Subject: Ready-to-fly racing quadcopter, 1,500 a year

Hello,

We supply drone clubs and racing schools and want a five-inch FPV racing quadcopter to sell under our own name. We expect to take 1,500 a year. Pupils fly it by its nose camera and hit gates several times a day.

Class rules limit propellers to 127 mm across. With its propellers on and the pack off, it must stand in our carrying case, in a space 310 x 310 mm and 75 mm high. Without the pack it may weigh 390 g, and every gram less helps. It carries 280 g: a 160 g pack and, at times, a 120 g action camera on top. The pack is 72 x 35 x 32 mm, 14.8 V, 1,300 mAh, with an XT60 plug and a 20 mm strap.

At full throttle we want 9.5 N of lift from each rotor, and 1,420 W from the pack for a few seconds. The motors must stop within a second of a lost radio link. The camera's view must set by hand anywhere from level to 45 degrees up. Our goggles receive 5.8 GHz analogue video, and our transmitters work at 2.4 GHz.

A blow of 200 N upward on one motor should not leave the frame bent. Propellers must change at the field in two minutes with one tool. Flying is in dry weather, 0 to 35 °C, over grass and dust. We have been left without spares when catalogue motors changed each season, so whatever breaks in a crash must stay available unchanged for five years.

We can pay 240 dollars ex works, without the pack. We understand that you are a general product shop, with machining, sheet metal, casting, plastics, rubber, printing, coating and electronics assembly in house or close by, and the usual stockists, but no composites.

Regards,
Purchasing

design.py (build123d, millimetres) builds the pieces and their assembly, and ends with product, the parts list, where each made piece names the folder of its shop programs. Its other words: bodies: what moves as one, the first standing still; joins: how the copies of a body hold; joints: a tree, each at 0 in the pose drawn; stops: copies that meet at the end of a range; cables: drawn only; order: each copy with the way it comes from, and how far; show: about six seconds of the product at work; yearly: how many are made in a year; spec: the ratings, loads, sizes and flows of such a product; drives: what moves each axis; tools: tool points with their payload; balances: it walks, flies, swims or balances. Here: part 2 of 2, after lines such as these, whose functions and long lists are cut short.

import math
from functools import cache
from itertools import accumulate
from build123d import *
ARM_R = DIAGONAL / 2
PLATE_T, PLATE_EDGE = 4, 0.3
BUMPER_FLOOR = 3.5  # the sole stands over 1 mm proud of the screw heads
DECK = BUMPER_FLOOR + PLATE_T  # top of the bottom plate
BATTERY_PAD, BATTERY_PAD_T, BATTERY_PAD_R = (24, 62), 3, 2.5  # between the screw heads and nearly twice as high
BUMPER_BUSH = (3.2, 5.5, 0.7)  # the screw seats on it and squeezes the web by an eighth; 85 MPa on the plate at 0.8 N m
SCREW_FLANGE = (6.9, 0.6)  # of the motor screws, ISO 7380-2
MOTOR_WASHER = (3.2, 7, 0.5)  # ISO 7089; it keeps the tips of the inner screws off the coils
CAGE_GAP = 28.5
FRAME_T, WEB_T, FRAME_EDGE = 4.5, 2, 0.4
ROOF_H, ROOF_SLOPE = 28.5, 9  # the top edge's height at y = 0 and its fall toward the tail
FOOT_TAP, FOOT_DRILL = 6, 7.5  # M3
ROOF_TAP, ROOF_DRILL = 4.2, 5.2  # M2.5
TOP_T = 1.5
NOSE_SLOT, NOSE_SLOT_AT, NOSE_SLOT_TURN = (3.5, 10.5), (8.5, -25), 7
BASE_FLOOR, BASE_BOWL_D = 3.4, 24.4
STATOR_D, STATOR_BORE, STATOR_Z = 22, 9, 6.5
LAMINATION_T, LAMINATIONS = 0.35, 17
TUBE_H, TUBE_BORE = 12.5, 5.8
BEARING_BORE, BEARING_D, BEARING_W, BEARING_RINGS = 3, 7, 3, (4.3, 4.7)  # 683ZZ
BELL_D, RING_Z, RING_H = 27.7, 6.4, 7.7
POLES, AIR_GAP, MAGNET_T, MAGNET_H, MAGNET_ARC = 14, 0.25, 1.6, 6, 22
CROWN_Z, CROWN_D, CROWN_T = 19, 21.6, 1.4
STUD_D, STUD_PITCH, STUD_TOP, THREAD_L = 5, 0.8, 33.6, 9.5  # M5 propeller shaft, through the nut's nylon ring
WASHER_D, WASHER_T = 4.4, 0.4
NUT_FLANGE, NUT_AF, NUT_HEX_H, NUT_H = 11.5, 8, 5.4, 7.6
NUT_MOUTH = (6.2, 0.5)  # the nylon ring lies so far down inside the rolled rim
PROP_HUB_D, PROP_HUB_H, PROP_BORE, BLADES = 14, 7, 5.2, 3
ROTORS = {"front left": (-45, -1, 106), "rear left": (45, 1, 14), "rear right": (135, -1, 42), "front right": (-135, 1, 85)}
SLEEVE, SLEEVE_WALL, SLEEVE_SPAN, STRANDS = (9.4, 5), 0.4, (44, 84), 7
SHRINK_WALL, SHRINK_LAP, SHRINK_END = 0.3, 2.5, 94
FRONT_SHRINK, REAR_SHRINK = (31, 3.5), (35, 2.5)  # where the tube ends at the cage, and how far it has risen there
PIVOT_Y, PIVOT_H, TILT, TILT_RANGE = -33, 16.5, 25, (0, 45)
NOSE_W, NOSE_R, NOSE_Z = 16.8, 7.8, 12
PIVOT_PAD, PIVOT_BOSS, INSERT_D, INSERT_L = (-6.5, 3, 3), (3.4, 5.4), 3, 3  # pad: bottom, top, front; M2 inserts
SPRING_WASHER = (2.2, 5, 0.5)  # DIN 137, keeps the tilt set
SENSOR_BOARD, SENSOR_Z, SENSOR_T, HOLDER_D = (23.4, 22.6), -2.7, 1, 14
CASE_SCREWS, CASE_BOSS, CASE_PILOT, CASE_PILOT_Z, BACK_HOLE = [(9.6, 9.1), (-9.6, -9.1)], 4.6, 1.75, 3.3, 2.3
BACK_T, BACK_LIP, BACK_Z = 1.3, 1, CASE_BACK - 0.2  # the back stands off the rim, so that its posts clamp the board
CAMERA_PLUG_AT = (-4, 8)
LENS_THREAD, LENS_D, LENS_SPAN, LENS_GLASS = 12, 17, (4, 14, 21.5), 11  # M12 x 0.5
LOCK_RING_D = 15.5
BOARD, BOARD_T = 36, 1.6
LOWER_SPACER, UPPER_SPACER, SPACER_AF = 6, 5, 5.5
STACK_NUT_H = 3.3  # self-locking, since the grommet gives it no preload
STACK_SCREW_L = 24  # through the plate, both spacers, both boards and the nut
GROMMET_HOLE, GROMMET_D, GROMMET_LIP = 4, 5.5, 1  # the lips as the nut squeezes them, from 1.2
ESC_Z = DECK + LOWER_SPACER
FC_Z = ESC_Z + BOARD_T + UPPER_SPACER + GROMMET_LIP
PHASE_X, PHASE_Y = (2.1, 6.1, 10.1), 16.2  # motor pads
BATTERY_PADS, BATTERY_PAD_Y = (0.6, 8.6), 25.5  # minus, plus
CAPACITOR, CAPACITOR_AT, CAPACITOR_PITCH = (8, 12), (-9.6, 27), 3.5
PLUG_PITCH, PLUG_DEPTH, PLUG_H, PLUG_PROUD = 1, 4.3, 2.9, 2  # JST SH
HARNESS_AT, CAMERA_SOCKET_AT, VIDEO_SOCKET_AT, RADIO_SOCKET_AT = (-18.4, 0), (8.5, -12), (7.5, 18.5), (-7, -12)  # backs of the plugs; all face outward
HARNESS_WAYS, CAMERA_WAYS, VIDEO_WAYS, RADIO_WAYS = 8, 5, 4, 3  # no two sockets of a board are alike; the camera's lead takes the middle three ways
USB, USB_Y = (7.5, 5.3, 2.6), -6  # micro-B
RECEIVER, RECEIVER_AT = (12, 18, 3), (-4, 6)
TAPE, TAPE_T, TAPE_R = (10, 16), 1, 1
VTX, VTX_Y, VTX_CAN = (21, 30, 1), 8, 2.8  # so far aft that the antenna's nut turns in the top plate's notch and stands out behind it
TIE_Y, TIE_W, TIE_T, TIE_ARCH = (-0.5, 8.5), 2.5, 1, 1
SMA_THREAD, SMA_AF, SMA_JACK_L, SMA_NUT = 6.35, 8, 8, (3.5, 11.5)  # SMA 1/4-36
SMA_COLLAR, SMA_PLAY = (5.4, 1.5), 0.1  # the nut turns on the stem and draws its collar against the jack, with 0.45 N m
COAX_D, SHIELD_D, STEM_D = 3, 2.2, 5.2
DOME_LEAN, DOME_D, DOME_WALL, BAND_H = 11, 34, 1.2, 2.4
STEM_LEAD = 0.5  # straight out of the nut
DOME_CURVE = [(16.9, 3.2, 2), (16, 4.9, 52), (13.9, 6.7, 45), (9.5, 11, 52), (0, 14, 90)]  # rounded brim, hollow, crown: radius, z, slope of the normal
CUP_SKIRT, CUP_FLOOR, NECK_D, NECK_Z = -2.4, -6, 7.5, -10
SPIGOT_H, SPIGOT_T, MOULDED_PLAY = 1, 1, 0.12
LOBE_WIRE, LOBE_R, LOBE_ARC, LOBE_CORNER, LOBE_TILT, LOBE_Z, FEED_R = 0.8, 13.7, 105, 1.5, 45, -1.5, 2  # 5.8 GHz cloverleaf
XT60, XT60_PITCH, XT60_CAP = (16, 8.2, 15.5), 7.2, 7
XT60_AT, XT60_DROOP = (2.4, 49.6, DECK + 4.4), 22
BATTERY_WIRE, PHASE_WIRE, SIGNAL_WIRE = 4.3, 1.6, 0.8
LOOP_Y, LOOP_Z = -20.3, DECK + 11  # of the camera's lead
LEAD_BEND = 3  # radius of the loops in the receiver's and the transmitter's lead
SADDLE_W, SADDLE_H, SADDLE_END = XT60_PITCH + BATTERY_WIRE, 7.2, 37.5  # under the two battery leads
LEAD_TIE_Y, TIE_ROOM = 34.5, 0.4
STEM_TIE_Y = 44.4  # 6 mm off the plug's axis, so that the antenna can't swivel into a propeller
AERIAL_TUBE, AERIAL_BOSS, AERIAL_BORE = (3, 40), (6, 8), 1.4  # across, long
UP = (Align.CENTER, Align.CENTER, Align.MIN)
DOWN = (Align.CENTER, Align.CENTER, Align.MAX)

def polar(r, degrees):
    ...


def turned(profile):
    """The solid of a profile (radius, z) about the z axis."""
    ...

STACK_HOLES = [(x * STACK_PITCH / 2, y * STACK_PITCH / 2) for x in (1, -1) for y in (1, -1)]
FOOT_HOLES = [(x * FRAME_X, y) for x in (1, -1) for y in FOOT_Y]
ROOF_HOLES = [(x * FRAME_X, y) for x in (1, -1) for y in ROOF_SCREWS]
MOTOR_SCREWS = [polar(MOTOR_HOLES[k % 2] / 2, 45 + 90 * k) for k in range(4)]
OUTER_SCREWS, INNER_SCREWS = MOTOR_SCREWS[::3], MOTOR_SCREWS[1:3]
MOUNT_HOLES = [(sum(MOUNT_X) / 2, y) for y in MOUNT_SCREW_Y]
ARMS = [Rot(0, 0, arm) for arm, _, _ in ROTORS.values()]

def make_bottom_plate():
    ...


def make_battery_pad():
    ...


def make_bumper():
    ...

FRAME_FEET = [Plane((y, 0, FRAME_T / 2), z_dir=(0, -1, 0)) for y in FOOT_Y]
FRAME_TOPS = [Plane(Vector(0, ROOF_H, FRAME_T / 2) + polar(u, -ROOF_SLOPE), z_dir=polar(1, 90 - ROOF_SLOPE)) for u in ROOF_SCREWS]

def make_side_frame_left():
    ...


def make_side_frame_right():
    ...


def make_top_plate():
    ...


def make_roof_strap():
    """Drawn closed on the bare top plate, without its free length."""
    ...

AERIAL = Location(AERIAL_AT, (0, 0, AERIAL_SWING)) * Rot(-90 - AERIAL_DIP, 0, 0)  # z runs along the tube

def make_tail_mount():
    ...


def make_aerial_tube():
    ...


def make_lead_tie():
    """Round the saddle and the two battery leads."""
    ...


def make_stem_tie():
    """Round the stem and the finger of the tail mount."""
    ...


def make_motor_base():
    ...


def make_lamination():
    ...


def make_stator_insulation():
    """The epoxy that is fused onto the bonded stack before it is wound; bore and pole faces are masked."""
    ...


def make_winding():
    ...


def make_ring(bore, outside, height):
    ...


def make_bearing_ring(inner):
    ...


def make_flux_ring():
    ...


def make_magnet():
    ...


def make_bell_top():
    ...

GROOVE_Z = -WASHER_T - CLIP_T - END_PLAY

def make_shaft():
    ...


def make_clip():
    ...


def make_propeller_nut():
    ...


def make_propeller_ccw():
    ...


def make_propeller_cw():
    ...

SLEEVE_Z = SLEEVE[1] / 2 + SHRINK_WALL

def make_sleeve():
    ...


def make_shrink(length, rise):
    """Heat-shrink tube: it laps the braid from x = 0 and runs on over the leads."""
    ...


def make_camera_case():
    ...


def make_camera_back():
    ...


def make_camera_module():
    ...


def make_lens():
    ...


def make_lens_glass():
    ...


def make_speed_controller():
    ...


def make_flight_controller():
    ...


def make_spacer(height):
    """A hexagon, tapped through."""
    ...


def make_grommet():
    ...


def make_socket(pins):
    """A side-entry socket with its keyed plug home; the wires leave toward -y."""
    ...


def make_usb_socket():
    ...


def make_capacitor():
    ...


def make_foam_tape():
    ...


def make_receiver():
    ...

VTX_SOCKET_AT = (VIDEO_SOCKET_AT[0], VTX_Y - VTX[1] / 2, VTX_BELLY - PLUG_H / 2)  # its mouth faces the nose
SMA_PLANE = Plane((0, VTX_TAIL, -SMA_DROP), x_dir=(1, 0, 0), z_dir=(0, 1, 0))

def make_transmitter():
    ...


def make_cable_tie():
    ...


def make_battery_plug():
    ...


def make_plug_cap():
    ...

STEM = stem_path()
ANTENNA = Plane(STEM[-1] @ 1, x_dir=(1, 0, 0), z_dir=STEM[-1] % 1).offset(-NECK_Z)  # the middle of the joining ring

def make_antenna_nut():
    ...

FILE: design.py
def make_antenna_stem():
    with BuildPart() as stem:
        with Locations(SMA_PLANE.offset(SMA_JACK_L)):
            Cylinder(SMA_COLLAR[0] / 2, SMA_COLLAR[1], align=UP)
            Cylinder(COAX_D / 2, SMA_NUT[1] + STEM_LEAD - SMA_JACK_L, align=UP)
        with BuildSketch(SMA_PLANE.offset(SMA_NUT[1] + STEM_LEAD)):
            Circle(COAX_D / 2)
        sweep(path=Wire(STEM))
        with Locations(ANTENNA):  # jacket, bared shield, core and its bead of solder
            add(turned([(0, NECK_Z), (COAX_D / 2, NECK_Z), (COAX_D / 2, LOBE_Z - 2), (SHIELD_D / 2, LOBE_Z - 2), (SHIELD_D / 2, LOBE_Z + 0.5),
                        (0.3, LOBE_Z + 0.5), (0.3, LOBE_Z + 1.5), (0, LOBE_Z + 1.5)]))
            with Locations((0, 0, LOBE_Z)):
                add(Solid.make_sphere(FEED_R, angle1=30))
    return stem.part


def stem_body(d, bore=0):
    """A round section along the sleeved part of the stem."""
    with BuildPart() as body:
        with BuildSketch(SMA_PLANE.offset(SMA_NUT[1] + STEM_LEAD)):
            Circle(d / 2)
            if bore:
                Circle(bore / 2, mode=Mode.SUBTRACT)
        sweep(path=Wire([*STEM[:-2], STEM[-2].trim(0, 0.5)]))
    return body.part


def dome_body(wall):
    r, foot = DOME_D / 2 - wall, BAND_H / 2
    points = [Vector(x, z) - polar(wall, slope) for x, z, slope in DOME_CURVE]
    with BuildPart() as body:
        with BuildSketch(Plane.XZ):
            with BuildLine():
                Polyline(points[-1], (0, foot), (r, foot), points[0])
                Spline(*points, tangents=[polar(1, slope + 90) for _, _, slope in DOME_CURVE])
            make_face()
        revolve(axis=Axis.Z)
    return body.part


def make_antenna_dome():
    with BuildPart() as dome:
        add(dome_body(0))
        add(dome_body(DOME_WALL), mode=Mode.SUBTRACT)
    return dome.part


def cup_room():
    r, bore = DOME_D / 2 - DOME_WALL, COAX_D / 2 + MOULDED_PLAY
    return turned([(0, -BAND_H / 2), (r, -BAND_H / 2), (r - 0.05, CUP_SKIRT + 0.1), (r - 4, CUP_SKIRT - 1), (NECK_D / 2, CUP_FLOOR + DOME_WALL),
                   (bore + 0.5, CUP_FLOOR + DOME_WALL), (bore, CUP_FLOOR), (bore, NECK_Z), (0, NECK_Z)])


def make_antenna_cup():
    r = DOME_D / 2
    with BuildPart() as cup:
        add(turned([(0, -BAND_H / 2), (r, -BAND_H / 2), (r - 0.1, CUP_SKIRT - 0.3), (r - 0.8, CUP_SKIRT - 1), (r - 5, CUP_SKIRT - 2.2), (NECK_D / 2 + 0.5, CUP_FLOOR), (NECK_D / 2, CUP_FLOOR - 0.5),
                    (NECK_D / 2 - 0.2, NECK_Z + 0.5), (NECK_D / 2 - 0.7, NECK_Z), (0, NECK_Z)]))
        add(cup_room(), mode=Mode.SUBTRACT)
    return cup.part


def make_antenna_ring():
    """The ring that centres dome and cup, and to which both are bonded."""
    r, h = DOME_D / 2, BAND_H / 2
    spigot = r - DOME_WALL - MOULDED_PLAY
    half = [(spigot - SPIGOT_T, h + SPIGOT_H), (spigot - 0.2, h + SPIGOT_H), (spigot, h), (r, h)]
    with BuildPart() as ring:
        add(turned(half + [(x, -z) for x, z in reversed(half)]))
    return ring.part


LOBE_OFF = math.degrees(math.asin(LOBE_CORNER / (LOBE_R - LOBE_CORNER)))  # what each corner takes of the arc
LOBE_LEG = (LOBE_R - LOBE_CORNER) * math.cos(math.radians(LOBE_OFF))


def make_antenna_lobe():
    with BuildPart() as lobe:
        with BuildLine() as path:
            leg = Line((SHIELD_D / 2, 0), (LOBE_LEG, 0))
            corner = JernArc(leg @ 1, leg % 1, LOBE_CORNER, 90 + LOBE_OFF)
            rim = JernArc(corner @ 1, corner % 1, LOBE_R, LOBE_ARC - 2 * LOBE_OFF)
            corner = JernArc(rim @ 1, rim % 1, LOBE_CORNER, 90 + LOBE_OFF)
            Line(corner @ 1, polar(FEED_R, LOBE_ARC))
        with BuildSketch(Plane.YZ.offset(SHIELD_D / 2)):
            Circle(LOBE_WIRE / 2)
        sweep(path=path.line)
    return lobe.part


# ---------------------------------------------------------------- fasteners
def make_screw(d, length, head, height, key, button, flange=None):
    """A socket screw with a button or a cap head."""
    with BuildPart() as screw:
        with BuildSketch(Plane.XZ):
            with BuildLine():
                top = (0.2 * head + 0.1, height) if button else (head / 2 - 0.15, height)
                side = (head / 2, 0.15 * height if button else height - 0.15)
                Polyline(top, (0, height), (0, -length), (0.38 * d, -length), (d / 2, 0.12 * d - length), (d / 2, 0), (head / 2, 0), side)
                RadiusArc(side, top, -0.55 * head)
            make_face()
        revolve(axis=Axis.Z)
        if flange:
            Cylinder(flange[0] / 2, flange[1], align=UP)
        with BuildSketch(Plane.XY.offset(height)):
            RegularPolygon(key / 2, 6, major_radius=False)
        extrude(amount=-0.6 * height, mode=Mode.SUBTRACT)
    return screw.part


def make_insert():
    with BuildPart() as insert:
        Cylinder(INSERT_D / 2, INSERT_L, align=DOWN)
        Hole(2 / 2)
    return insert.part


def make_case_screw():
    with BuildPart() as screw:
        add(turned([(0, -9.5), (0.2, -9.5), (1.1, -7.7), (1.1, 0), (2.1, 0), (2.1, 1), (1.4, 1.8), (0, 1.8)]))
        with Locations((0, 0, 1.8)):
            with PolarLocations(0, 2, 0, 180):
                Box(2.2, 0.5, 1.8, mode=Mode.SUBTRACT)
    return screw.part


# ---------------------------------------------------------------- places
MOTORS = [arm * Pos(ARM_R, 0, DECK) for arm in ARMS]
SPINS = [Pos(motor.position) * Rot(0, 0, blade) for motor, (_, _, blade) in zip(MOTORS, ROTORS.values())]
CLOCKWISE = [spin for spin, (_, sense, _) in zip(SPINS, ROTORS.values()) if sense < 0]
ANTICLOCKWISE = [spin for spin, (_, sense, _) in zip(SPINS, ROTORS.values()) if sense > 0]
BEARING_Z = (0, TUBE_H - BEARING_W)
FLIP = Rot(180, 0, 0)
ROOF = Location((0, 0, DECK + ROOF_H), (-ROOF_SLOPE, 0, 0))
CAMERA = Location((0, PIVOT_Y, DECK + PIVOT_H), (90 - TILT, 0, 0))
PIVOTS = [CAMERA * Rot(0, 90 * side, 0) for side in (1, -1)]
DOME = ROOF * ANTENNA.location
LOBES = [DOME * Location((0, 0, LOBE_Z), 120 * k) * Rot(LOBE_TILT, 0, 0) for k in range(3)]
PLUG = Location(XT60_AT, (-90 - XT60_DROOP, 0, 0))
ESC_TOP, FC_TOP = ESC_Z + BOARD_T, FC_Z + BOARD_T
ROOT_SHRINK = Location((SLEEVE_SPAN[0] + SHRINK_LAP, 0, DECK + SLEEVE_Z), (0, 0, 180))
CAMERA_SOCKET, RADIO_SOCKET = Pos(*CAMERA_SOCKET_AT, FC_TOP), Pos(*RADIO_SOCKET_AT, FC_TOP)
VIDEO_SOCKET = Location((*VIDEO_SOCKET_AT, FC_TOP), (0, 0, 180))
TAIL = Pos(0, 0, DECK)
HARNESS_SOCKETS = [Location((*HARNESS_AT, z), (0, 0, -90)) for z in (ESC_TOP, FC_TOP)]

if __name__ == "__main__":
    bumper, base, lamination, winding = make_bumper(), make_motor_base(), make_lamination(), make_winding()
    bell, flux_ring, magnet, shaft = make_bell_top(), make_flux_ring(), make_magnet(), make_shaft()
    inner_ring, outer_ring = make_bearing_ring(inner=True), make_bearing_ring(inner=False)
    washer, clip, nut = make_ring(BEARING_BORE + 0.1, WASHER_D, WASHER_T), make_clip(), make_propeller_nut()
    propeller_cw, propeller_ccw, sleeve = make_propeller_cw(), make_propeller_ccw(), make_sleeve()
    front_shrink, rear_shrink = (make_shrink(SLEEVE_SPAN[0] + SHRINK_LAP - end, rise) for end, rise in (FRONT_SHRINK, REAR_SHRINK))
    motor_shrink = make_shrink(SHRINK_END - SLEEVE_SPAN[1] + SHRINK_LAP, 0)
    m3_screw, roof_screw, pivot_screw = make_screw(3, 8, 5.7, 1.65, 2, True), make_screw(2.5, 5, 4.7, 1.4, 1.5, True), make_screw(2, 5, 3.8, 2, 1.5, False)
    lower_spacer, upper_spacer, grommet, stack_nut = make_spacer(LOWER_SPACER), make_spacer(UPPER_SPACER), make_grommet(), make_spacer(STACK_NUT_H)
    bush, motor_washer, stack_screw = make_ring(*BUMPER_BUSH), make_ring(*MOTOR_WASHER), make_screw(3, STACK_SCREW_L, 5.7, 1.65, 2, True)
    motor_screw, insulation = make_screw(3, 8, 5.2, 1.65, 2, True, SCREW_FLANGE), make_stator_insulation()
    insert, case_screw, tie, lobe = make_insert(), make_case_screw(), make_cable_tie(), make_antenna_lobe()
    harness_socket, tape, spring_washer = make_socket(HARNESS_WAYS), make_foam_tape(), make_ring(*SPRING_WASHER)
    assembly = Compound(children=[
        Pos(0, 0, BUMPER_FLOOR) * make_bottom_plate(),  # Bottom plate-1
        Pos(0, 0, BUMPER_FLOOR - BATTERY_PAD_T) * make_battery_pad(),  # Battery pad-1
        *[arm * Pos(ARM_R, 0, 0) * bumper for arm in ARMS],  # Bumper
        Plane.YZ.location * Pos(0, DECK, CAGE_GAP / 2) * make_side_frame_left(),  # Side frame left-1
        Plane.YZ.location * Pos(0, DECK, -CAGE_GAP / 2) * make_side_frame_right(),  # Side frame right-1
        ROOF * make_top_plate(),  # Top plate-1
        *[Pos(x, y, BUMPER_FLOOR) * FLIP * m3_screw for x, y in FOOT_HOLES],  # Foot screw
        *[ROOF * Pos(x, y, TOP_T) * roof_screw for x, y in ROOF_HOLES],  # Top screw
        *[motor * base for motor in MOTORS],  # Motor base
        *[motor * Pos(p.X, p.Y, -PLATE_T) * FLIP * bush for motor in MOTORS for p in OUTER_SCREWS],  # Bumper bush
        *[motor * Pos(p.X, p.Y, -PLATE_T) * FLIP * motor_washer for motor in MOTORS for p in INNER_SCREWS],  # Motor washer
        *[motor * Pos(p.X, p.Y, -PLATE_T - (BUMPER_BUSH if p.X > 0 else MOTOR_WASHER)[2]) * FLIP * motor_screw for motor in MOTORS for p in MOTOR_SCREWS],  # Motor screw
        *[motor * Pos(0, 0, STATOR_Z + k * LAMINATION_T) * lamination for motor in MOTORS for k in range(LAMINATIONS)],  # Stator lamination
        *[motor * Pos(0, 0, STATOR_Z) * insulation for motor in MOTORS],  # Stator insulation
        *[motor * Pos(0, 0, STATOR_Z) * winding for motor in MOTORS],  # Motor winding
        *[motor * Pos(0, 0, z) * outer_ring for motor in MOTORS for z in BEARING_Z],  # Bearing outer ring
        *[spin * Pos(0, 0, z) * inner_ring for spin in SPINS for z in BEARING_Z],  # Bearing inner ring
        *[spin * bell for spin in SPINS],  # Bell top
        *[spin * Pos(0, 0, RING_Z) * flux_ring for spin in SPINS],  # Flux ring
        *[spin * Location((0, 0, STATOR_Z), (0, 0, k * 360 / POLES)) * magnet for spin in SPINS for k in range(POLES)],  # Rotor magnet
        *[spin * shaft for spin in CLOCKWISE],  # Shaft left-hand
        *[spin * shaft for spin in ANTICLOCKWISE],  # Shaft right-hand
        *[spin * Pos(0, 0, -WASHER_T) * washer for spin in SPINS],  # Shaft washer
        *[Pos(motor.position) * Pos(0, 0, GROOVE_Z) * clip for motor in MOTORS],  # Shaft clip
        *[spin * Pos(0, 0, CROWN_Z) * propeller_cw for spin in CLOCKWISE],  # Propeller CW
        *[spin * Pos(0, 0, CROWN_Z) * propeller_ccw for spin in ANTICLOCKWISE],  # Propeller CCW
        *[spin * Pos(0, 0, CROWN_Z + PROP_HUB_H) * nut for spin in CLOCKWISE],  # Black nut
        *[spin * Pos(0, 0, CROWN_Z + PROP_HUB_H) * nut for spin in ANTICLOCKWISE],  # Silver nut
        *[arm * Pos(SLEEVE_SPAN[0], 0, DECK + SLEEVE_Z) * sleeve for arm in ARMS],  # Braided sleeve
        *[arm * ROOT_SHRINK * front_shrink for arm in ARMS[::3]],  # Front shrink tube
        *[arm * ROOT_SHRINK * rear_shrink for arm in ARMS[1:3]],  # Rear shrink tube
        *[arm * Pos(SLEEVE_SPAN[1] - SHRINK_LAP, 0, DECK + SLEEVE_Z) * motor_shrink for arm in ARMS],  # Motor shrink tube
        *[Pos(x, y, BUMPER_FLOOR) * FLIP * stack_screw for x, y in STACK_HOLES],  # Stack screw
        *[Pos(x, y, DECK) * lower_spacer for x, y in STACK_HOLES],  # Lower spacer
        Pos(0, 0, ESC_Z) * make_speed_controller(),  # Speed controller-1
        Pos(*CAPACITOR_AT, ESC_TOP) * make_capacitor(),  # Capacitor-1
        *[Pos(x, y, ESC_TOP) * upper_spacer for x, y in STACK_HOLES],  # Upper spacer
        *[Pos(x, y, FC_Z) * grommet for x, y in STACK_HOLES],  # Grommet
        Pos(0, 0, FC_Z) * make_flight_controller(),  # Flight controller-1
        *[Pos(x, y, FC_TOP + GROMMET_LIP) * stack_nut for x, y in STACK_HOLES],  # Stack nut
        *[place * harness_socket for place in HARNESS_SOCKETS],  # Harness socket
        CAMERA_SOCKET * make_socket(CAMERA_WAYS),  # Five-way socket-1
        RADIO_SOCKET * make_socket(RADIO_WAYS),  # Three-way socket-1
        VIDEO_SOCKET * make_socket(VIDEO_WAYS),  # Video socket-1
        Pos(BOARD / 2 + 0.5, USB_Y, FC_TOP) * make_usb_socket(),  # USB socket-1
        Pos(*RECEIVER_AT, FC_TOP) * tape,  # Foam tape-1
        Pos(*RECEIVER_AT, FC_TOP + TAPE_T) * make_receiver(),  # Receiver-1
        ROOF * Pos(0, VTX_Y, -TAPE_T) * tape,  # Foam tape-2
        ROOF * make_transmitter(),  # Video transmitter-1
        *[ROOF * Pos(0, y, 0) * tie for y in TIE_Y],  # Cable tie
        ROOF * Pos(0, NOSE_SLOT_AT[1], 0) * make_roof_strap(),  # Roof strap-1
        ROOF * make_antenna_stem(),  # Antenna stem-1
        ROOF * make_antenna_nut(),  # Antenna nut-1
        ROOF * stem_body(STEM_D, COAX_D),  # Stem sleeve-1
        DOME * make_antenna_cup(),  # Antenna cup-1
        DOME * make_antenna_ring(),  # Antenna ring-1
        DOME * make_antenna_dome(),  # Antenna dome-1
        *[place * lobe for place in LOBES],  # Antenna lobe
        CAMERA * make_camera_case(),  # Camera case-1
        CAMERA * Pos(0, 0, BACK_Z) * make_camera_back(),  # Camera back-1
        CAMERA * make_camera_module(),  # Camera module-1
        CAMERA * Pos(0, 0, NOSE_Z) * make_ring(LENS_THREAD, LOCK_RING_D, 1.6),  # Lens lock ring-1
        CAMERA * make_lens(),  # Lens-1
        CAMERA * Pos(0, 0, LENS_SPAN[2] - 2) * make_lens_glass(),  # Lens glass-1
        *[CAMERA * Pos(x, y, BACK_Z - BACK_T) * FLIP * case_screw for x, y in CASE_SCREWS],  # Case screw
        *[pivot * Pos(0, 0, CAGE_GAP / 2) * insert for pivot in PIVOTS],  # Pivot insert
        *[pivot * Pos(0, 0, CAGE_GAP / 2 + WEB_T) * spring_washer for pivot in PIVOTS],  # Spring washer
        *[pivot * Pos(0, 0, CAGE_GAP / 2 + WEB_T + SPRING_WASHER[2]) * pivot_screw for pivot in PIVOTS],  # Pivot screw
        PLUG * make_battery_plug(),  # Battery plug-1
        PLUG * make_plug_cap(),  # Plug cap-1
        TAIL * make_tail_mount(),  # Tail mount-1
        *[Pos(x, y, BUMPER_FLOOR) * FLIP * case_screw for x, y in MOUNT_HOLES],  # Tail screw
        TAIL * Pos(XT60_AT[0], LEAD_TIE_Y, 0) * make_lead_tie(),  # Lead tie-1
        TAIL * Pos(0, STEM_TIE_Y, 0) * make_stem_tie(),  # Stem tie-1
        TAIL * AERIAL * make_aerial_tube(),  # Aerial tube-1
    ])


def named(piece, count, first=1):
    return [f"{piece}-{first + k}" for k in range(count)]


def at(place, x=0, y=0, z=0):
    return list((place * Pos(x, y, z)).position)


def way(place, x=0, y=0, z=0):
    return list(((place * Pos(x, y, z)).position - place.position).normalized())


def thread(male, d, pitch, start, end):
    return {"male": male, "d": d, "pitch": pitch, "from": list(start), "to": list(end)}


def spacer_piece(height):
    return {"bought": f"nylon hexagon spacer M3 x {height}, tapped through", "material": "PA6", "finish": "black plastic", "grams": 0.13,
            "threads": [thread(False, 3, 0.5, (0, 0, 0), (0, 0, height))]}


def nut_piece(hand, finish):
    return {"bought": f"flanged nylon-insert lock nut M5, {hand}", "material": "steel", "finish": finish, "grams": 1.9,
            "threads": [thread(False, STUD_D, STUD_PITCH, (0, 0, 0), (0, 0, NUT_H - NUT_MOUTH[1]))]}


def frame_piece(folder, side):
    holes = [(plane, 3, 0.5, FOOT_TAP) for plane in FRAME_FEET] + [(plane, 2.5, 0.45, ROOF_TAP) for plane in FRAME_TOPS]
    spot = lambda plane, z: (*at(plane.location, z=z)[:2], side * FRAME_T / 2)
    return {"folder": folder, "material": "aluminium 7075-T6", "finish": "aluminium",
            "threads": [thread(False, d, pitch, spot(plane, 0), spot(plane, -depth)) for plane, d, pitch, depth in holes]}


def shaft_piece(folder):
    return {"folder": folder, "material": "stainless steel 420", "finish": "stainless steel",
            "threads": [thread(True, STUD_D, STUD_PITCH, (0, 0, STUD_TOP), (0, 0, STUD_TOP - THREAD_L))]}


def socket_piece(pins):
    return {"bought": f"JST SH {pins}-way side-entry socket with plug", "material": "PA6", "finish": "white plastic", "grams": 0.1}


RED, ORANGE, BLACK = "#f0605f plastic", "#ff5a10 plastic", "#1a1b1d plastic"
LENS_UNIT, XT60_UNIT, STEM_UNIT = "wide-angle lens 2.5 mm, M12 x 0.5", "XT60 battery plug 60 A with cap", "hand-formable coaxial lead RG405, 50 ohm, with SMA plug"
TIE = {"bought": "cable tie 2.5 x 100, nylon, 80 N", "material": "PA6", "finish": "black plastic", "grams": 0.2, "flexible": True}
pieces = {
    "Bottom plate": {"folder": "bottom_plate", "material": "aluminium 7075-T6", "finish": "black anodised"},
    "Top plate": {"folder": "top_plate", "material": "aluminium 7075-T6", "finish": "black anodised"},
    "Side frame left": frame_piece("side_frame_left", 1),
    "Side frame right": frame_piece("side_frame_right", -1),
    "Bumper": {"folder": "bumper", "material": "TPU", "finish": "#cc2f3a plastic"},
    "Battery pad": {"folder": "battery_pad", "material": "rubber", "finish": "black rubber"},
    "Tail mount": {"folder": "tail_mount", "material": "PA12", "finish": BLACK},
    "Motor base": {"folder": "motor_base", "material": "aluminium 7075-T6", "finish": "black anodised",
                   "threads": [thread(False, 3, 0.5, (p.X, p.Y, 0), (p.X, p.Y, BASE_FLOOR)) for p in MOTOR_SCREWS]},
    "Stator lamination": {"folder": "lamination", "material": "electrical steel M270-35A", "finish": "steel"},
    "Bell top": {"folder": "bell_top", "material": "aluminium 7075-T6", "finish": "black anodised"},
    "Flux ring": {"folder": "flux_ring", "material": "mild steel S235", "finish": "blackened steel"},
    "Shaft left-hand": shaft_piece("shaft_left"),
    "Shaft right-hand": shaft_piece("shaft_right"),
    "Propeller CW": {"folder": "propeller_cw", "material": "PC", "finish": RED},
    "Propeller CCW": {"folder": "propeller_ccw", "material": "PC", "finish": RED},
    "Camera case": {"folder": "camera_case", "material": "ABS", "finish": ORANGE},
    "Camera back": {"folder": "camera_back", "material": "ABS", "finish": ORANGE},
    "Antenna cup": {"folder": "antenna_cup", "material": "ABS", "finish": BLACK},
    "Antenna ring": {"folder": "antenna_ring", "material": "ABS", "finish": "#c8282d plastic"},
    "Antenna dome": {"folder": "antenna_dome", "material": "ABS", "finish": BLACK},
    "Antenna lobe": {"folder": "antenna_lobe", "material": "copper", "finish": "copper"},
    "Speed controller": {"folder": "speed_controller", "material": "FR4", "finish": "black plastic"},
    "Flight controller": {"folder": "flight_controller", "material": "FR4", "finish": "black plastic"},
    "Foam tape": {"folder": "foam_tape", "material": "foam", "finish": "dark grey foam"},
    "Stator insulation": {"bought": "epoxy resin for slot insulation, class F, 0.15 mm thick", "material": "resin", "finish": "#2f6b45 plastic", "grams": 0.25},
    "Motor winding": {"bought": "enamelled copper wire 0.55 mm, 9 turns a tooth, wound as a three-phase motor winding in delta, 2400 KV, 16.8 V 28 A", "material": "copper", "finish": "copper", "grams": 4.5},
    "Rotor magnet": {"bought": "arc magnet N48SH, 4.6 x 6 x 1.6, nickel plated", "material": "neodymium", "finish": "nickel", "grams": 0.33},
    # A shielded ball bearing is drawn as its two rings
    "Bearing outer ring": {"bought": "BEARING 683"},
    "Bearing inner ring": {"bought": "BEARING 683"},
    "Shaft washer": {"bought": "shim washer 3 x 4.4 x 0.4, brass", "material": "brass", "finish": "brass", "grams": 0.02},
    "Shaft clip": {"bought": "DIN6799 2.3"},
    "Black nut": nut_piece("left-hand", "blackened steel"),
    "Silver nut": nut_piece("right-hand", "chrome"),
    "Bumper bush": {"bought": "steel spacer ring 3.2 x 5.5 x 0.7", "material": "steel", "finish": "zinc steel", "grams": 0.09},
    "Motor washer": {"bought": "ISO7089 M3", "finish": "blackened steel"},
    "Motor screw": {"bought": "flanged button-head socket screw M3 x 8, class 10.9, with thread lock", "material": "steel", "finish": "blackened steel", "grams": 0.65,
                    "threads": [thread(True, 3, 0.5, (0, 0, 0), (0, 0, -8))]},
    "Foot screw": {"bought": "ISO7380 M3x8 with thread lock", "finish": "blackened steel"},
    "Stack screw": {"bought": f"nylon button-head screw M3, cut to {STACK_SCREW_L}", "material": "PA6", "finish": "black plastic", "grams": 0.2,
                    "threads": [thread(True, 3, 0.5, (0, 0, 0), (0, 0, -STACK_SCREW_L))]},
    "Top screw": {"bought": "ISO7380 M2.5x5 with thread lock", "finish": "#55524e steel"},
    "Pivot screw": {"bought": "ISO4762 M2x5", "finish": "blackened steel"},
    "Spring washer": {"bought": "DIN137 M2", "finish": "blackened steel"},
    "Pivot insert": {"bought": "INSERT M2x3"},
    "Case screw": {"bought": "TAPPING 2.2x9.5", "finish": "blackened steel"},
    "Tail screw": {"bought": "TAPPING 2.2x9.5", "finish": "blackened steel"},
    "Aerial tube": {"bought": "aerial tube 3 x 40, closed at one end", "material": "PA6", "finish": "black plastic", "grams": 0.25},
    "Braided sleeve": {"bought": "braided polyester sleeve 8 mm", "material": "PET", "finish": "#25272d fabric", "grams": 0.3, "flexible": True},
    **{f"{where} shrink tube": {"bought": f"heat-shrink tube 10 mm, 2:1, {length} long", "material": "polyolefin", "finish": "black rubber", "grams": 0.1, "flexible": True}
       for where, length in (("Front", 16), ("Rear", 12), ("Motor", 13))},
    "Lower spacer": spacer_piece(LOWER_SPACER),
    "Upper spacer": spacer_piece(UPPER_SPACER),
    "Stack nut": {"bought": "self-locking hexagon nut M3, nylon, prevailing torque", "material": "PA6", "finish": "black plastic", "grams": 0.07,
                  "threads": [thread(False, 3, 0.5, (0, 0, 0), (0, 0, STACK_NUT_H))]},
    "Grommet": {"bought": "silicone damping grommet M3 for a 4 mm hole", "material": "silicone", "finish": "black rubber", "grams": 0.05},
    "Capacitor": {"bought": "solid polymer capacitor 470 uF 25 V, 16 milliohm, 4.6 A ripple, 8 x 12", "material": "aluminium", "finish": "black plastic", "grams": 1.1},
    "Harness socket": socket_piece(HARNESS_WAYS),

    "Five-way socket": socket_piece(CAMERA_WAYS),
    "Three-way socket": socket_piece(RADIO_WAYS),
    "Video socket": socket_piece(VIDEO_WAYS),
    "USB socket": {"bought": "USB micro-B socket", "material": "stainless steel", "finish": "nickel", "grams": 0.3},
    "Receiver": {"bought": "2.4 GHz radio receiver, i-BUS serial output, 5 V 30 mA", "material": "FR4", "finish": "black plastic", "grams": 1.6},
    "Video transmitter": {"bought": "5.8 GHz video transmitter 25 to 600 mW, 5 V 350 mA, SMA jack", "material": "FR4", "finish": "#2a4a5e plastic", "grams": 6,
                          "threads": [thread(True, SMA_THREAD, 0.706, at(SMA_PLANE.location, z=2), at(SMA_PLANE.location, z=SMA_JACK_L))]},
    "Cable tie": TIE,
    "Roof strap": {"bought": "hook-and-loop strap 10 x 250, nylon", "material": "PA6", "finish": "#25272d fabric", "grams": 1.5, "flexible": True},
    "Lead tie": TIE,
    "Stem tie": TIE,
    "Antenna stem": {"bought": STEM_UNIT, "material": "copper", "finish": "#c8282d plastic", "grams": 1.7},
    "Antenna nut": {"bought": STEM_UNIT, "material": "brass", "finish": "black chrome", "grams": 1.8,
                    "threads": [thread(False, SMA_THREAD, 0.706, at(SMA_PLANE.location, z=SMA_NUT[0]), at(SMA_PLANE.location, z=SMA_JACK_L))]},
    "Stem sleeve": {"bought": "heat-shrink tube 6 mm, 3:1, adhesive lined", "material": "polyolefin", "finish": "black rubber", "grams": 0.3, "flexible": True},
    "Camera module": {"bought": "FPV board camera 600 TVL, 5 V 100 mA, with M12 lens holder", "material": "FR4", "finish": "black plastic", "grams": 4,
                      "threads": [thread(False, LENS_THREAD, 0.5, (0, 0, NOSE_Z), (0, 0, 1))]},
    "Lens": {"bought": LENS_UNIT, "material": "aluminium", "finish": "black anodised", "grams": 4,
             "threads": [thread(True, LENS_THREAD, 0.5, (0, 0, LENS_SPAN[0]), (0, 0, LENS_SPAN[1]))]},
    "Lens glass": {"bought": LENS_UNIT, "material": "glass", "finish": "#0d2420 plastic", "grams": 0.4},
    "Lens lock ring": {"bought": "lens lock ring M12 x 0.5", "material": "aluminium", "finish": "black anodised", "grams": 0.3,
                       "threads": [thread(False, LENS_THREAD, 0.5, (0, 0, 0), (0, 0, 1.6))]},
    "Battery plug": {"bought": XT60_UNIT, "material": "PA6", "finish": "#eeaa44 plastic", "grams": 3.3},
    "Plug cap": {"bought": XT60_UNIT, "material": "PA6", "finish": "#70757b plastic", "grams": 0.5},
}

bodies = {"frame": ["Bottom plate-1"],
          "camera": ["Camera case-1", "Camera back-1", "Camera module-1", "Lens-1", "Lens glass-1", "Lens lock ring-1", *named("Case screw", 2), *named("Pivot insert", 2),
                     *named("Spring washer", 2), *named("Pivot screw", 2)]}
joints = [{"name": "camera tilt", "type": "hinge", "on": "frame", "moves": "camera", "at": at(CAMERA), "axis": [-1, 0, 0],
           "range": [angle - TILT for angle in TILT_RANGE], "holds_by": ["Pivot insert-1", "Side frame left-1"]}]  # each screw draws its brass insert against the web
FC_SOCKETS = ["Harness socket-2", "Five-way socket-1", "Three-way socket-1", "Video socket-1", "USB socket-1"]
joins = [["Battery pad-1", "Bottom plate-1", "glue"], ["Capacitor-1", "Speed controller-1", "solder"], ["Harness socket-1", "Speed controller-1", "solder"],
         *[[socket, "Flight controller-1", "solder"] for socket in FC_SOCKETS],
         ["Foam tape-1", "Flight controller-1", "glue"], ["Receiver-1", "Foam tape-1", "glue"], ["Foam tape-2", "Top plate-1", "glue"], ["Video transmitter-1", "Foam tape-2", "glue"],
         *[[tie, held, "tie"] for tie in named("Cable tie", 2) for held in ("Top plate-1", "Video transmitter-1")],
         ["Roof strap-1", "Top plate-1", "tie"], ["Lead tie-1", "Tail mount-1", "tie"], ["Stem tie-1", "Tail mount-1", "tie"], ["Stem tie-1", "Stem sleeve-1", "tie"], ["Aerial tube-1", "Tail mount-1", "glue"],
         ["Stem sleeve-1", "Antenna stem-1", "glue"], ["Antenna cup-1", "Antenna stem-1", "glue"], ["Antenna ring-1", "Antenna cup-1", "glue"], ["Antenna dome-1", "Antenna ring-1", "glue"],
         *[[lobe, "Antenna stem-1", "solder"] for lobe in named("Antenna lobe", 3)],
         *[[insert, "Camera case-1", "press"] for insert in named("Pivot insert", 2)]]  # knurled, and set in hot
ABOVE, BELOW = [0, 0, 1], [0, 0, -1]


def put(copies, side, travel):
    return {"put": copies if isinstance(copies, list) else [copies], "from": side, "travel": travel}


# A 2400 KV winding gives 0.004 N m an ampere, less 1.2 A at no load: 18 A for a minute, 28 A for seconds.
# At full throttle the propeller reaches 26,500 rpm, takes 0.102 N m (26.7 A) and lifts 9.5 N; the aircraft hovers at 9,500 rpm.
# That takes 12.4 V: the flight controller holds the duty to 12.4 V over the measured pack voltage, and cuts it back if the shunt shows over 96 A.
# Each finished bell is balanced to 0.035 g mm with a dab of epoxy putty inside its rim, which is not drawn
drives, motor_steps, sleeve_steps = [], [], []
for k, (corner, (_, sense, _)) in enumerate(ROTORS.items()):
    n, pair, rotor = k + 1, k // 2 + 1, f"{corner} rotor"
    base, epoxy, winding, bell, ring, clip = (f"{piece}-{n}" for piece in ("Motor base", "Stator insulation", "Motor winding", "Bell top", "Flux ring", "Shaft clip"))
    shaft, propeller, nut = (f"{piece}-{pair}" for piece in (("Shaft left-hand", "Propeller CW", "Black nut") if sense < 0 else ("Shaft right-hand", "Propeller CCW", "Silver nut")))
    sheets, magnets = named("Stator lamination", LAMINATIONS, k * LAMINATIONS + 1), named("Rotor magnet", POLES, k * POLES + 1)
    outer, inner = named("Bearing outer ring", 2, 2 * k + 1), named("Bearing inner ring", 2, 2 * k + 1)
    bodies[rotor] = [shaft, bell, ring, *magnets, *inner, f"Shaft washer-{n}", clip, propeller, nut]
    joints.append({"name": rotor, "type": "hinge", "on": "frame", "moves": rotor, "at": at(MOTORS[k], z=TUBE_H / 2), "axis": [0, 0, sense]})
    drives.append({"joint": rotor, "by": [winding, magnets[0]], "rated": 0.067, "peak": 0.107, "speed": 26500 * 6})
    joins += [[sheet, base, "glue"] for sheet in sheets] + [[epoxy, sheets[0], "glue"], [winding, epoxy, "tie"], [shaft, bell, "press"], [ring, bell, "press"], [clip, shaft, "snap"]]
    joins += [[magnet, ring, "glue"] for magnet in magnets] + [[race, base, "glue"] for race in outer]
    motor_steps += [{"group": f"motor {n}", "steps": [
        {"put": [base]},
        {"group": f"stator {n}", "steps": [{"put": sheets[:1]}, *[put(sheet, ABOVE, 5) for sheet in sheets[1:]], {"put": [epoxy], "in_place": "poured"}, {"put": [winding], "in_place": "wound"}]},
        put(f"@stator {n}", ABOVE, 15), put([outer[0], inner[0]], BELOW, 8), put([outer[1], inner[1]], ABOVE, 10),
        {"group": f"bell {n}", "steps": [{"put": [bell]}, put(shaft, BELOW, 25), put(ring, BELOW, 20), put(magnets, BELOW, 12)]},
        put(f"@bell {n}", ABOVE, 22), put(f"Shaft washer-{n}", BELOW, 5), put(clip, [-1, 0, 0], 20)]}, put(f"@motor {n}", ABOVE, 15)]
    sleeve, tubes = f"Braided sleeve-{n}", [("Front shrink tube-1", "Rear shrink tube-1", "Rear shrink tube-2", "Front shrink tube-2")[k], f"Motor shrink tube-{n}"]
    joins += [[tube, sleeve, "crimp"] for tube in tubes]  # shrunk on by heat
    sleeve_steps += [{"put": [copy], "in_place": "threaded"} for copy in (sleeve, *tubes)]

AHEAD, BEHIND, OVER_ROOF, UNDER_ROOF, UP_STEM = way(CAMERA, z=1), way(CAMERA, z=-1), way(ROOF, z=1), way(ROOF, z=-1), way(DOME, z=1)
order = [
    {"put": ["Bottom plate-1"]}, put("Battery pad-1", BELOW, 10), put(named("Bumper", 4), BELOW, 12), put(named("Bumper bush", 8), BELOW, 6), *motor_steps,
    put(named("Motor washer", 8), BELOW, 6), put(named("Motor screw", 16), BELOW, 15), *sleeve_steps,
    {"group": "tail", "steps": [{"put": ["Tail mount-1"]}, put("Aerial tube-1", way(AERIAL, z=1), 12)]}, put("@tail", ABOVE, 10), put(named("Tail screw", 2), BELOW, 12),
    put(named("Stack screw", 4), BELOW, 28), put(named("Lower spacer", 4), ABOVE, 22),
    {"group": "speed controller", "steps": [{"put": ["Speed controller-1"]}, put(["Capacitor-1", "Harness socket-1"], ABOVE, 10)]},
    put("@speed controller", ABOVE, 20), put(named("Upper spacer", 4), ABOVE, 15),
    {"group": "plug", "steps": [{"put": ["Battery plug-1"]}, put("Plug cap-1", way(PLUG, z=-1), 10)]}, put("@plug", way(PLUG, z=1), 15), {"put": ["Lead tie-1"], "in_place": "tied"},
    {"group": "flight controller", "steps": [
        {"put": ["Flight controller-1"]}, put(FC_SOCKETS, ABOVE, 10),
        put(named("Grommet", 4), ABOVE, 8), put("Foam tape-1", ABOVE, 10), put("Receiver-1", ABOVE, 10)]},
    put("@flight controller", ABOVE, 20), put(named("Stack nut", 4), ABOVE, 10),
    {"group": "cage", "steps": [
        {"put": ["Camera case-1"]}, put("Pivot insert-1", [1, 0, 0], 8), put("Pivot insert-2", [-1, 0, 0], 8), put("Camera module-1", BEHIND, 22), put("Camera back-1", BEHIND, 10),
        put(named("Case screw", 2), BEHIND, 14), {"group": "lens", "steps": [{"put": ["Lens-1", "Lens glass-1"]}, put("Lens lock ring-1", BEHIND, 14)]}, put("@lens", AHEAD, 15),
        *[put(copy, [1, 0, 0], 15) for copy in ("Side frame left-1", "Spring washer-1", "Pivot screw-1")],
        *[put(copy, [-1, 0, 0], 15) for copy in ("Side frame right-1", "Spring washer-2", "Pivot screw-2")]]},
    put("@cage", ABOVE, 35), put(named("Foot screw", 4), BELOW, 12),
    {"group": "top", "steps": [
        {"put": ["Top plate-1"]}, put("Foam tape-2", UNDER_ROOF, 10), put("Video transmitter-1", UNDER_ROOF, 12), {"put": [*named("Cable tie", 2), "Roof strap-1"], "in_place": "tied"}]},
    put("@top", OVER_ROOF, 30), put(named("Top screw", 6), OVER_ROOF, 10),  # the video lead is plugged in while the plate is still held up
    {"group": "antenna", "steps": [
        {"put": ["Antenna stem-1", "Antenna nut-1"]}, {"put": ["Stem sleeve-1"], "in_place": "threaded"}, put("Antenna cup-1", UP_STEM, 15),
        *[{"put": [lobe], "path": [[2 * v for v in way(place, 2, 1)], [15 * v for v in UP_STEM]]} for lobe, place in zip(named("Antenna lobe", 3), LOBES)],
        put("Antenna ring-1", UP_STEM, 15), put("Antenna dome-1", UP_STEM, 15)]},
    # The antenna goes onto its jack aslant and is swung upright against the finger; then its nut is tightened and the tie drawn
    {"put": ["@antenna"], "turn": {"at": at(ROOF * SMA_PLANE.location), "axis": way(ROOF, y=1), "angle": 45},
     "path": [[(SMA_JACK_L - SMA_NUT[0] + 0.3) * v for v in way(ROOF, y=1)], [4, 0, 0], [20 * v for v in OVER_ROOF]]}, {"put": ["Stem tie-1"], "in_place": "tied"},
    put([*named("Propeller CW", 2), *named("Propeller CCW", 2)], ABOVE, 20), put([*named("Black nut", 2), *named("Silver nut", 2)], ABOVE, 12)]


def station(place, point, heading, body="frame"):
    return [body, at(place, *point), way(place, *heading)]


def cable(d, colour, *stations):
    return {"d": d, "finish": f"{colour} rubber", "through": list(stations)}


def phase_lead(k, lane):
    """From the winding along the arm, round the stack's corner post, to its pad. Lane 0 keeps nearest the stack's side."""
    arm, here = ARMS[k], Pos()
    sx, sy = (math.copysign(1, v) for v in at(arm, x=1)[:2])
    across, z = sx * sy * (lane - 1) * (PHASE_WIRE + 0.1), DECK + SLEEVE_Z
    end, rise = FRONT_SHRINK if sy < 0 else REAR_SHRINK
    spot = lambda point, heading: station(here, (sx * point[0], sy * point[1], ESC_TOP + point[2]), (sx * heading[0], sy * heading[1], heading[2]))
    gate = ((15.2 - 1.3 * lane, 19.3 + 1.2 * lane, 0.7), (-1, -0.15 - 0.15 * lane, 0.1)) if sy < 0 else ((16.2, 19.5, 0.3 + 1.6 * lane), (-1, -0.08, 0.2))
    return cable(PHASE_WIRE, "black", station(arm, (ARM_R - 8, across, DECK + 4), (-1, 0, -0.3)), station(arm, (SHRINK_END, across, z), (-1, 0, 0)),
                 station(arm, (SLEEVE_SPAN[0], across, z), (-1, 0, 0)), station(arm, (end, across, z + rise + (lane - 1 if sy > 0 else 0.5)), (-1, 0.3 * sx * min(sy, 0), 0.27)), spot(*gate),
                 spot((PHASE_X[2 - lane], PHASE_Y + 0.5, PHASE_WIRE / 2), (-1, -0.8, -0.1 * lane * (sy > 0))))


def pins(*colours):
    return [((k - (len(colours) - 1) / 2) * PLUG_PITCH, colour) for k, colour in enumerate(colours)]


def loop(x, y, z, way_out):
    """Half a turn about x: it leaves the top at y, z toward way_out (1 aft, -1 forward) and comes back below."""
    return [station(HERE, (x, y + way_out * LEAD_BEND * out, z - LEAD_BEND * down), (0, way_out * (1 - down), -out)) for out, down in ((0, 0), (1, 1), (0, 2))]


MOUTH_Z, HERE = PLUG_H / 2, Pos()
RECEIVER_PLACE, VTX_SOCKET, VIDEO_LANE = Pos(*RECEIVER_AT, FC_TOP + TAPE_T), ROOF * Pos(VTX_SOCKET_AT), FC_TOP + PLUG_H + 0.8
# Battery rail, 14.8 V from a four-cell pack on the XT60 plug (60 A, 180 A in bursts), two 12 AWG leads to the speed controller, tied down on the tail mount.
# The bridges step it down: 18 A in each motor takes 67% duty and so 48 A from the pack; 28 A takes 86% and 96 A, for seconds.
# As on all such racers there is no fuse and no switch. A 0.25 milliohm shunt reports the current, and the flight controller limits it and sounds its buzzer when the pack runs low.
# A polymer capacitor and a suppressor diode take ripple and braking spikes.
# 9 V rail, 40 mA, from a regulator on the speed controller: the four gate drivers and that board's two 3.3 V regulators.
# Each motor: one of the speed controller's four 30 A bridges, through three 20 AWG leads. They brake electrically and commutate on the back EMF, against a star of three resistors on the board.
# The eight-wire harness takes the battery rail (0.3 A), ground, the current signal and the four motor commands between the two boards.
# 5 V rail, 2 A, from the flight controller's step-down converter: camera 0.1 A (three wires, in a five-way plug), video transmitter 0.35 A (four wires), buzzer.
# 4.7 V rail, through one diode from that converter and one from USB, which feeds nothing else: receiver 0.03 A (three wires) and the flight controller's 3.3 V regulator.
# A suppressor array at the USB socket guards its data lines and its supply.
# 3.3 V rails from two regulators on the speed controller and one on the flight controller: processors and gyroscope, 0.15 A.
# Stop: no button; the flight controller stops all four bridges when the pilot disarms or the receiver loses its link.
cables = [
    *[phase_lead(k, lane) for k in range(4) for lane in range(3)],
    *[cable(BATTERY_WIRE, colour, station(HERE, (x, BATTERY_PAD_Y - 1, ESC_TOP + BATTERY_WIRE / 2), (0, 1, 0.05)),
            station(TAIL, (XT60_AT[0] + side * XT60_PITCH / 2, LEAD_TIE_Y, SADDLE_H + BATTERY_WIRE / 2), (0, 1, -0.12)),
            station(PLUG, (side * XT60_PITCH / 2, 0, -XT60_CAP), (0, 0, 1)), station(PLUG, (side * XT60_PITCH / 2, 0, 0), (0, 0, 1)))
      for x, side, colour in zip(BATTERY_PADS, (-1, 1), ("black", "red"))],
    *[cable(SIGNAL_WIRE, colour, station(HARNESS_SOCKETS[0], (x, 0, MOUTH_Z), (0, -1, 0)), station(HARNESS_SOCKETS[0], (x, -4, MOUTH_Z + (FC_TOP - ESC_TOP) / 2), (0, 0, 1)),
            station(HARNESS_SOCKETS[1], (x, 0, MOUTH_Z), (0, 1, 0))) for x, colour in pins("red", "black", "black", "yellow", *["white"] * 4)],
    # The camera's lead hangs in a loop, the slack for the whole tilt
    *[cable(SIGNAL_WIRE, colour, station(CAMERA, (CAMERA_PLUG_AT[0] - x, CAMERA_PLUG_AT[1], SENSOR_Z - SENSOR_T - PLUG_DEPTH), (0, 0, -1), "camera"),
            station(HERE, (CAMERA_PLUG_AT[0] - x, LOOP_Y, FC_TOP + 1), BELOW, "camera"), station(HERE, (0.8, LOOP_Y - 0.7, LOOP_Z - x), (1, -0.1, 0)),
            station(CAMERA_SOCKET, (x - 0.3, -9.7, -0.6), (0.45, 0.4, 1)), station(CAMERA_SOCKET, (x, 0, MOUTH_Z), (0, 1, 0))) for x, colour in pins("red", "black", "yellow")],
    # The video lead, 70 mm, lies folded between board and transmitter: the top plate lifts 50 mm with it plugged in
    *[cable(SIGNAL_WIRE, colour, station(VTX_SOCKET, (x, 0, 0), (0, -1, 0)), *loop(VIDEO_SOCKET_AT[0] + x, CAMERA_SOCKET_AT[1] - 1, VIDEO_LANE + 2 * LEAD_BEND, -1),
            station(HERE, (VIDEO_SOCKET_AT[0] + x, VIDEO_SOCKET_AT[1], VIDEO_LANE), (0, 1, 0)), *loop(VIDEO_SOCKET_AT[0] + x, VIDEO_SOCKET_AT[1] + 6, VIDEO_LANE, 1),
            station(VIDEO_SOCKET, (-x, 0, MOUTH_Z), (0, 1, 0))) for x, colour in pins("white", "yellow", "black", "red")],
    # The receiver's lead, 25 mm, loops over its socket and into it from the front
    *[cable(SIGNAL_WIRE, colour, station(RECEIVER_PLACE, (RADIO_SOCKET_AT[0] - RECEIVER_AT[0] + x, -RECEIVER[1] / 2, 2.4), (0, -1, 0.3)),
            *loop(RADIO_SOCKET_AT[0] + x, RADIO_SOCKET_AT[1] - 1.5, FC_TOP + MOUTH_Z + 2 * LEAD_BEND, -1), station(RADIO_SOCKET, (x, 0, MOUTH_Z), (0, 1, 0)))
      for x, colour in pins("red", "black", "white")],
    # The receiver's aerial is screened as far as its tube; the bare 31 mm stand in free air, 18 mm and more from the arm and its leads
    cable(SIGNAL_WIRE, "black", station(RECEIVER_PLACE, (0, RECEIVER[1] / 2, 1.5), (0, 1, 0)), station(TAIL, (RECEIVER_AT[0], CAPACITOR_AT[1], 13), (0, 1, -0.2)),
          *[station(TAIL * AERIAL, (0, 0, z), (0, 0, 1)) for z in (-2, AERIAL_TUBE[1] - 1.5)]),
]

product = {
    "name": "Five-inch FPV racing quadcopter",
    "yearly": 1500,
    "pieces": pieces,
    "bodies": bodies,
    "joins": joins,
    "joints": joints,
    "stops": [{"joint": "camera tilt", "at": angle - TILT, "between": ["Camera case-1", "Side frame left-1"]} for angle in TILT_RANGE],
    "drives": drives,
    # The pack, 160 g, comes with its strap, which goes through the two slots; an action camera of 120 g rides on the top plate, but is counted here
    "tools": [{"on": "Battery pad-1", "at": [0, 0, BUMPER_FLOOR - BATTERY_PAD_T], "payload_kg": 0.28}],
    "balances": True,
    "cables": cables,
    "order": order,
    "show": [{"move": {"camera tilt": -TILT}, "seconds": 0.8}, {"move": {"camera tilt": TILT_RANGE[1] - TILT}, "seconds": 1},
             {"move": {**{f"{corner} rotor": 3600 for corner in ROTORS}, "camera tilt": 0}, "seconds": 4.2, "steady": True}],
    # The power is that at the pack's limit of 96 A.
    "spec": {"grams": 350, "volts": 14.8, "watts": 1420, "loads": [{"on": base, "newtons": 9.5, "way": ABOVE} for base in named("Motor base", 4)]},
}
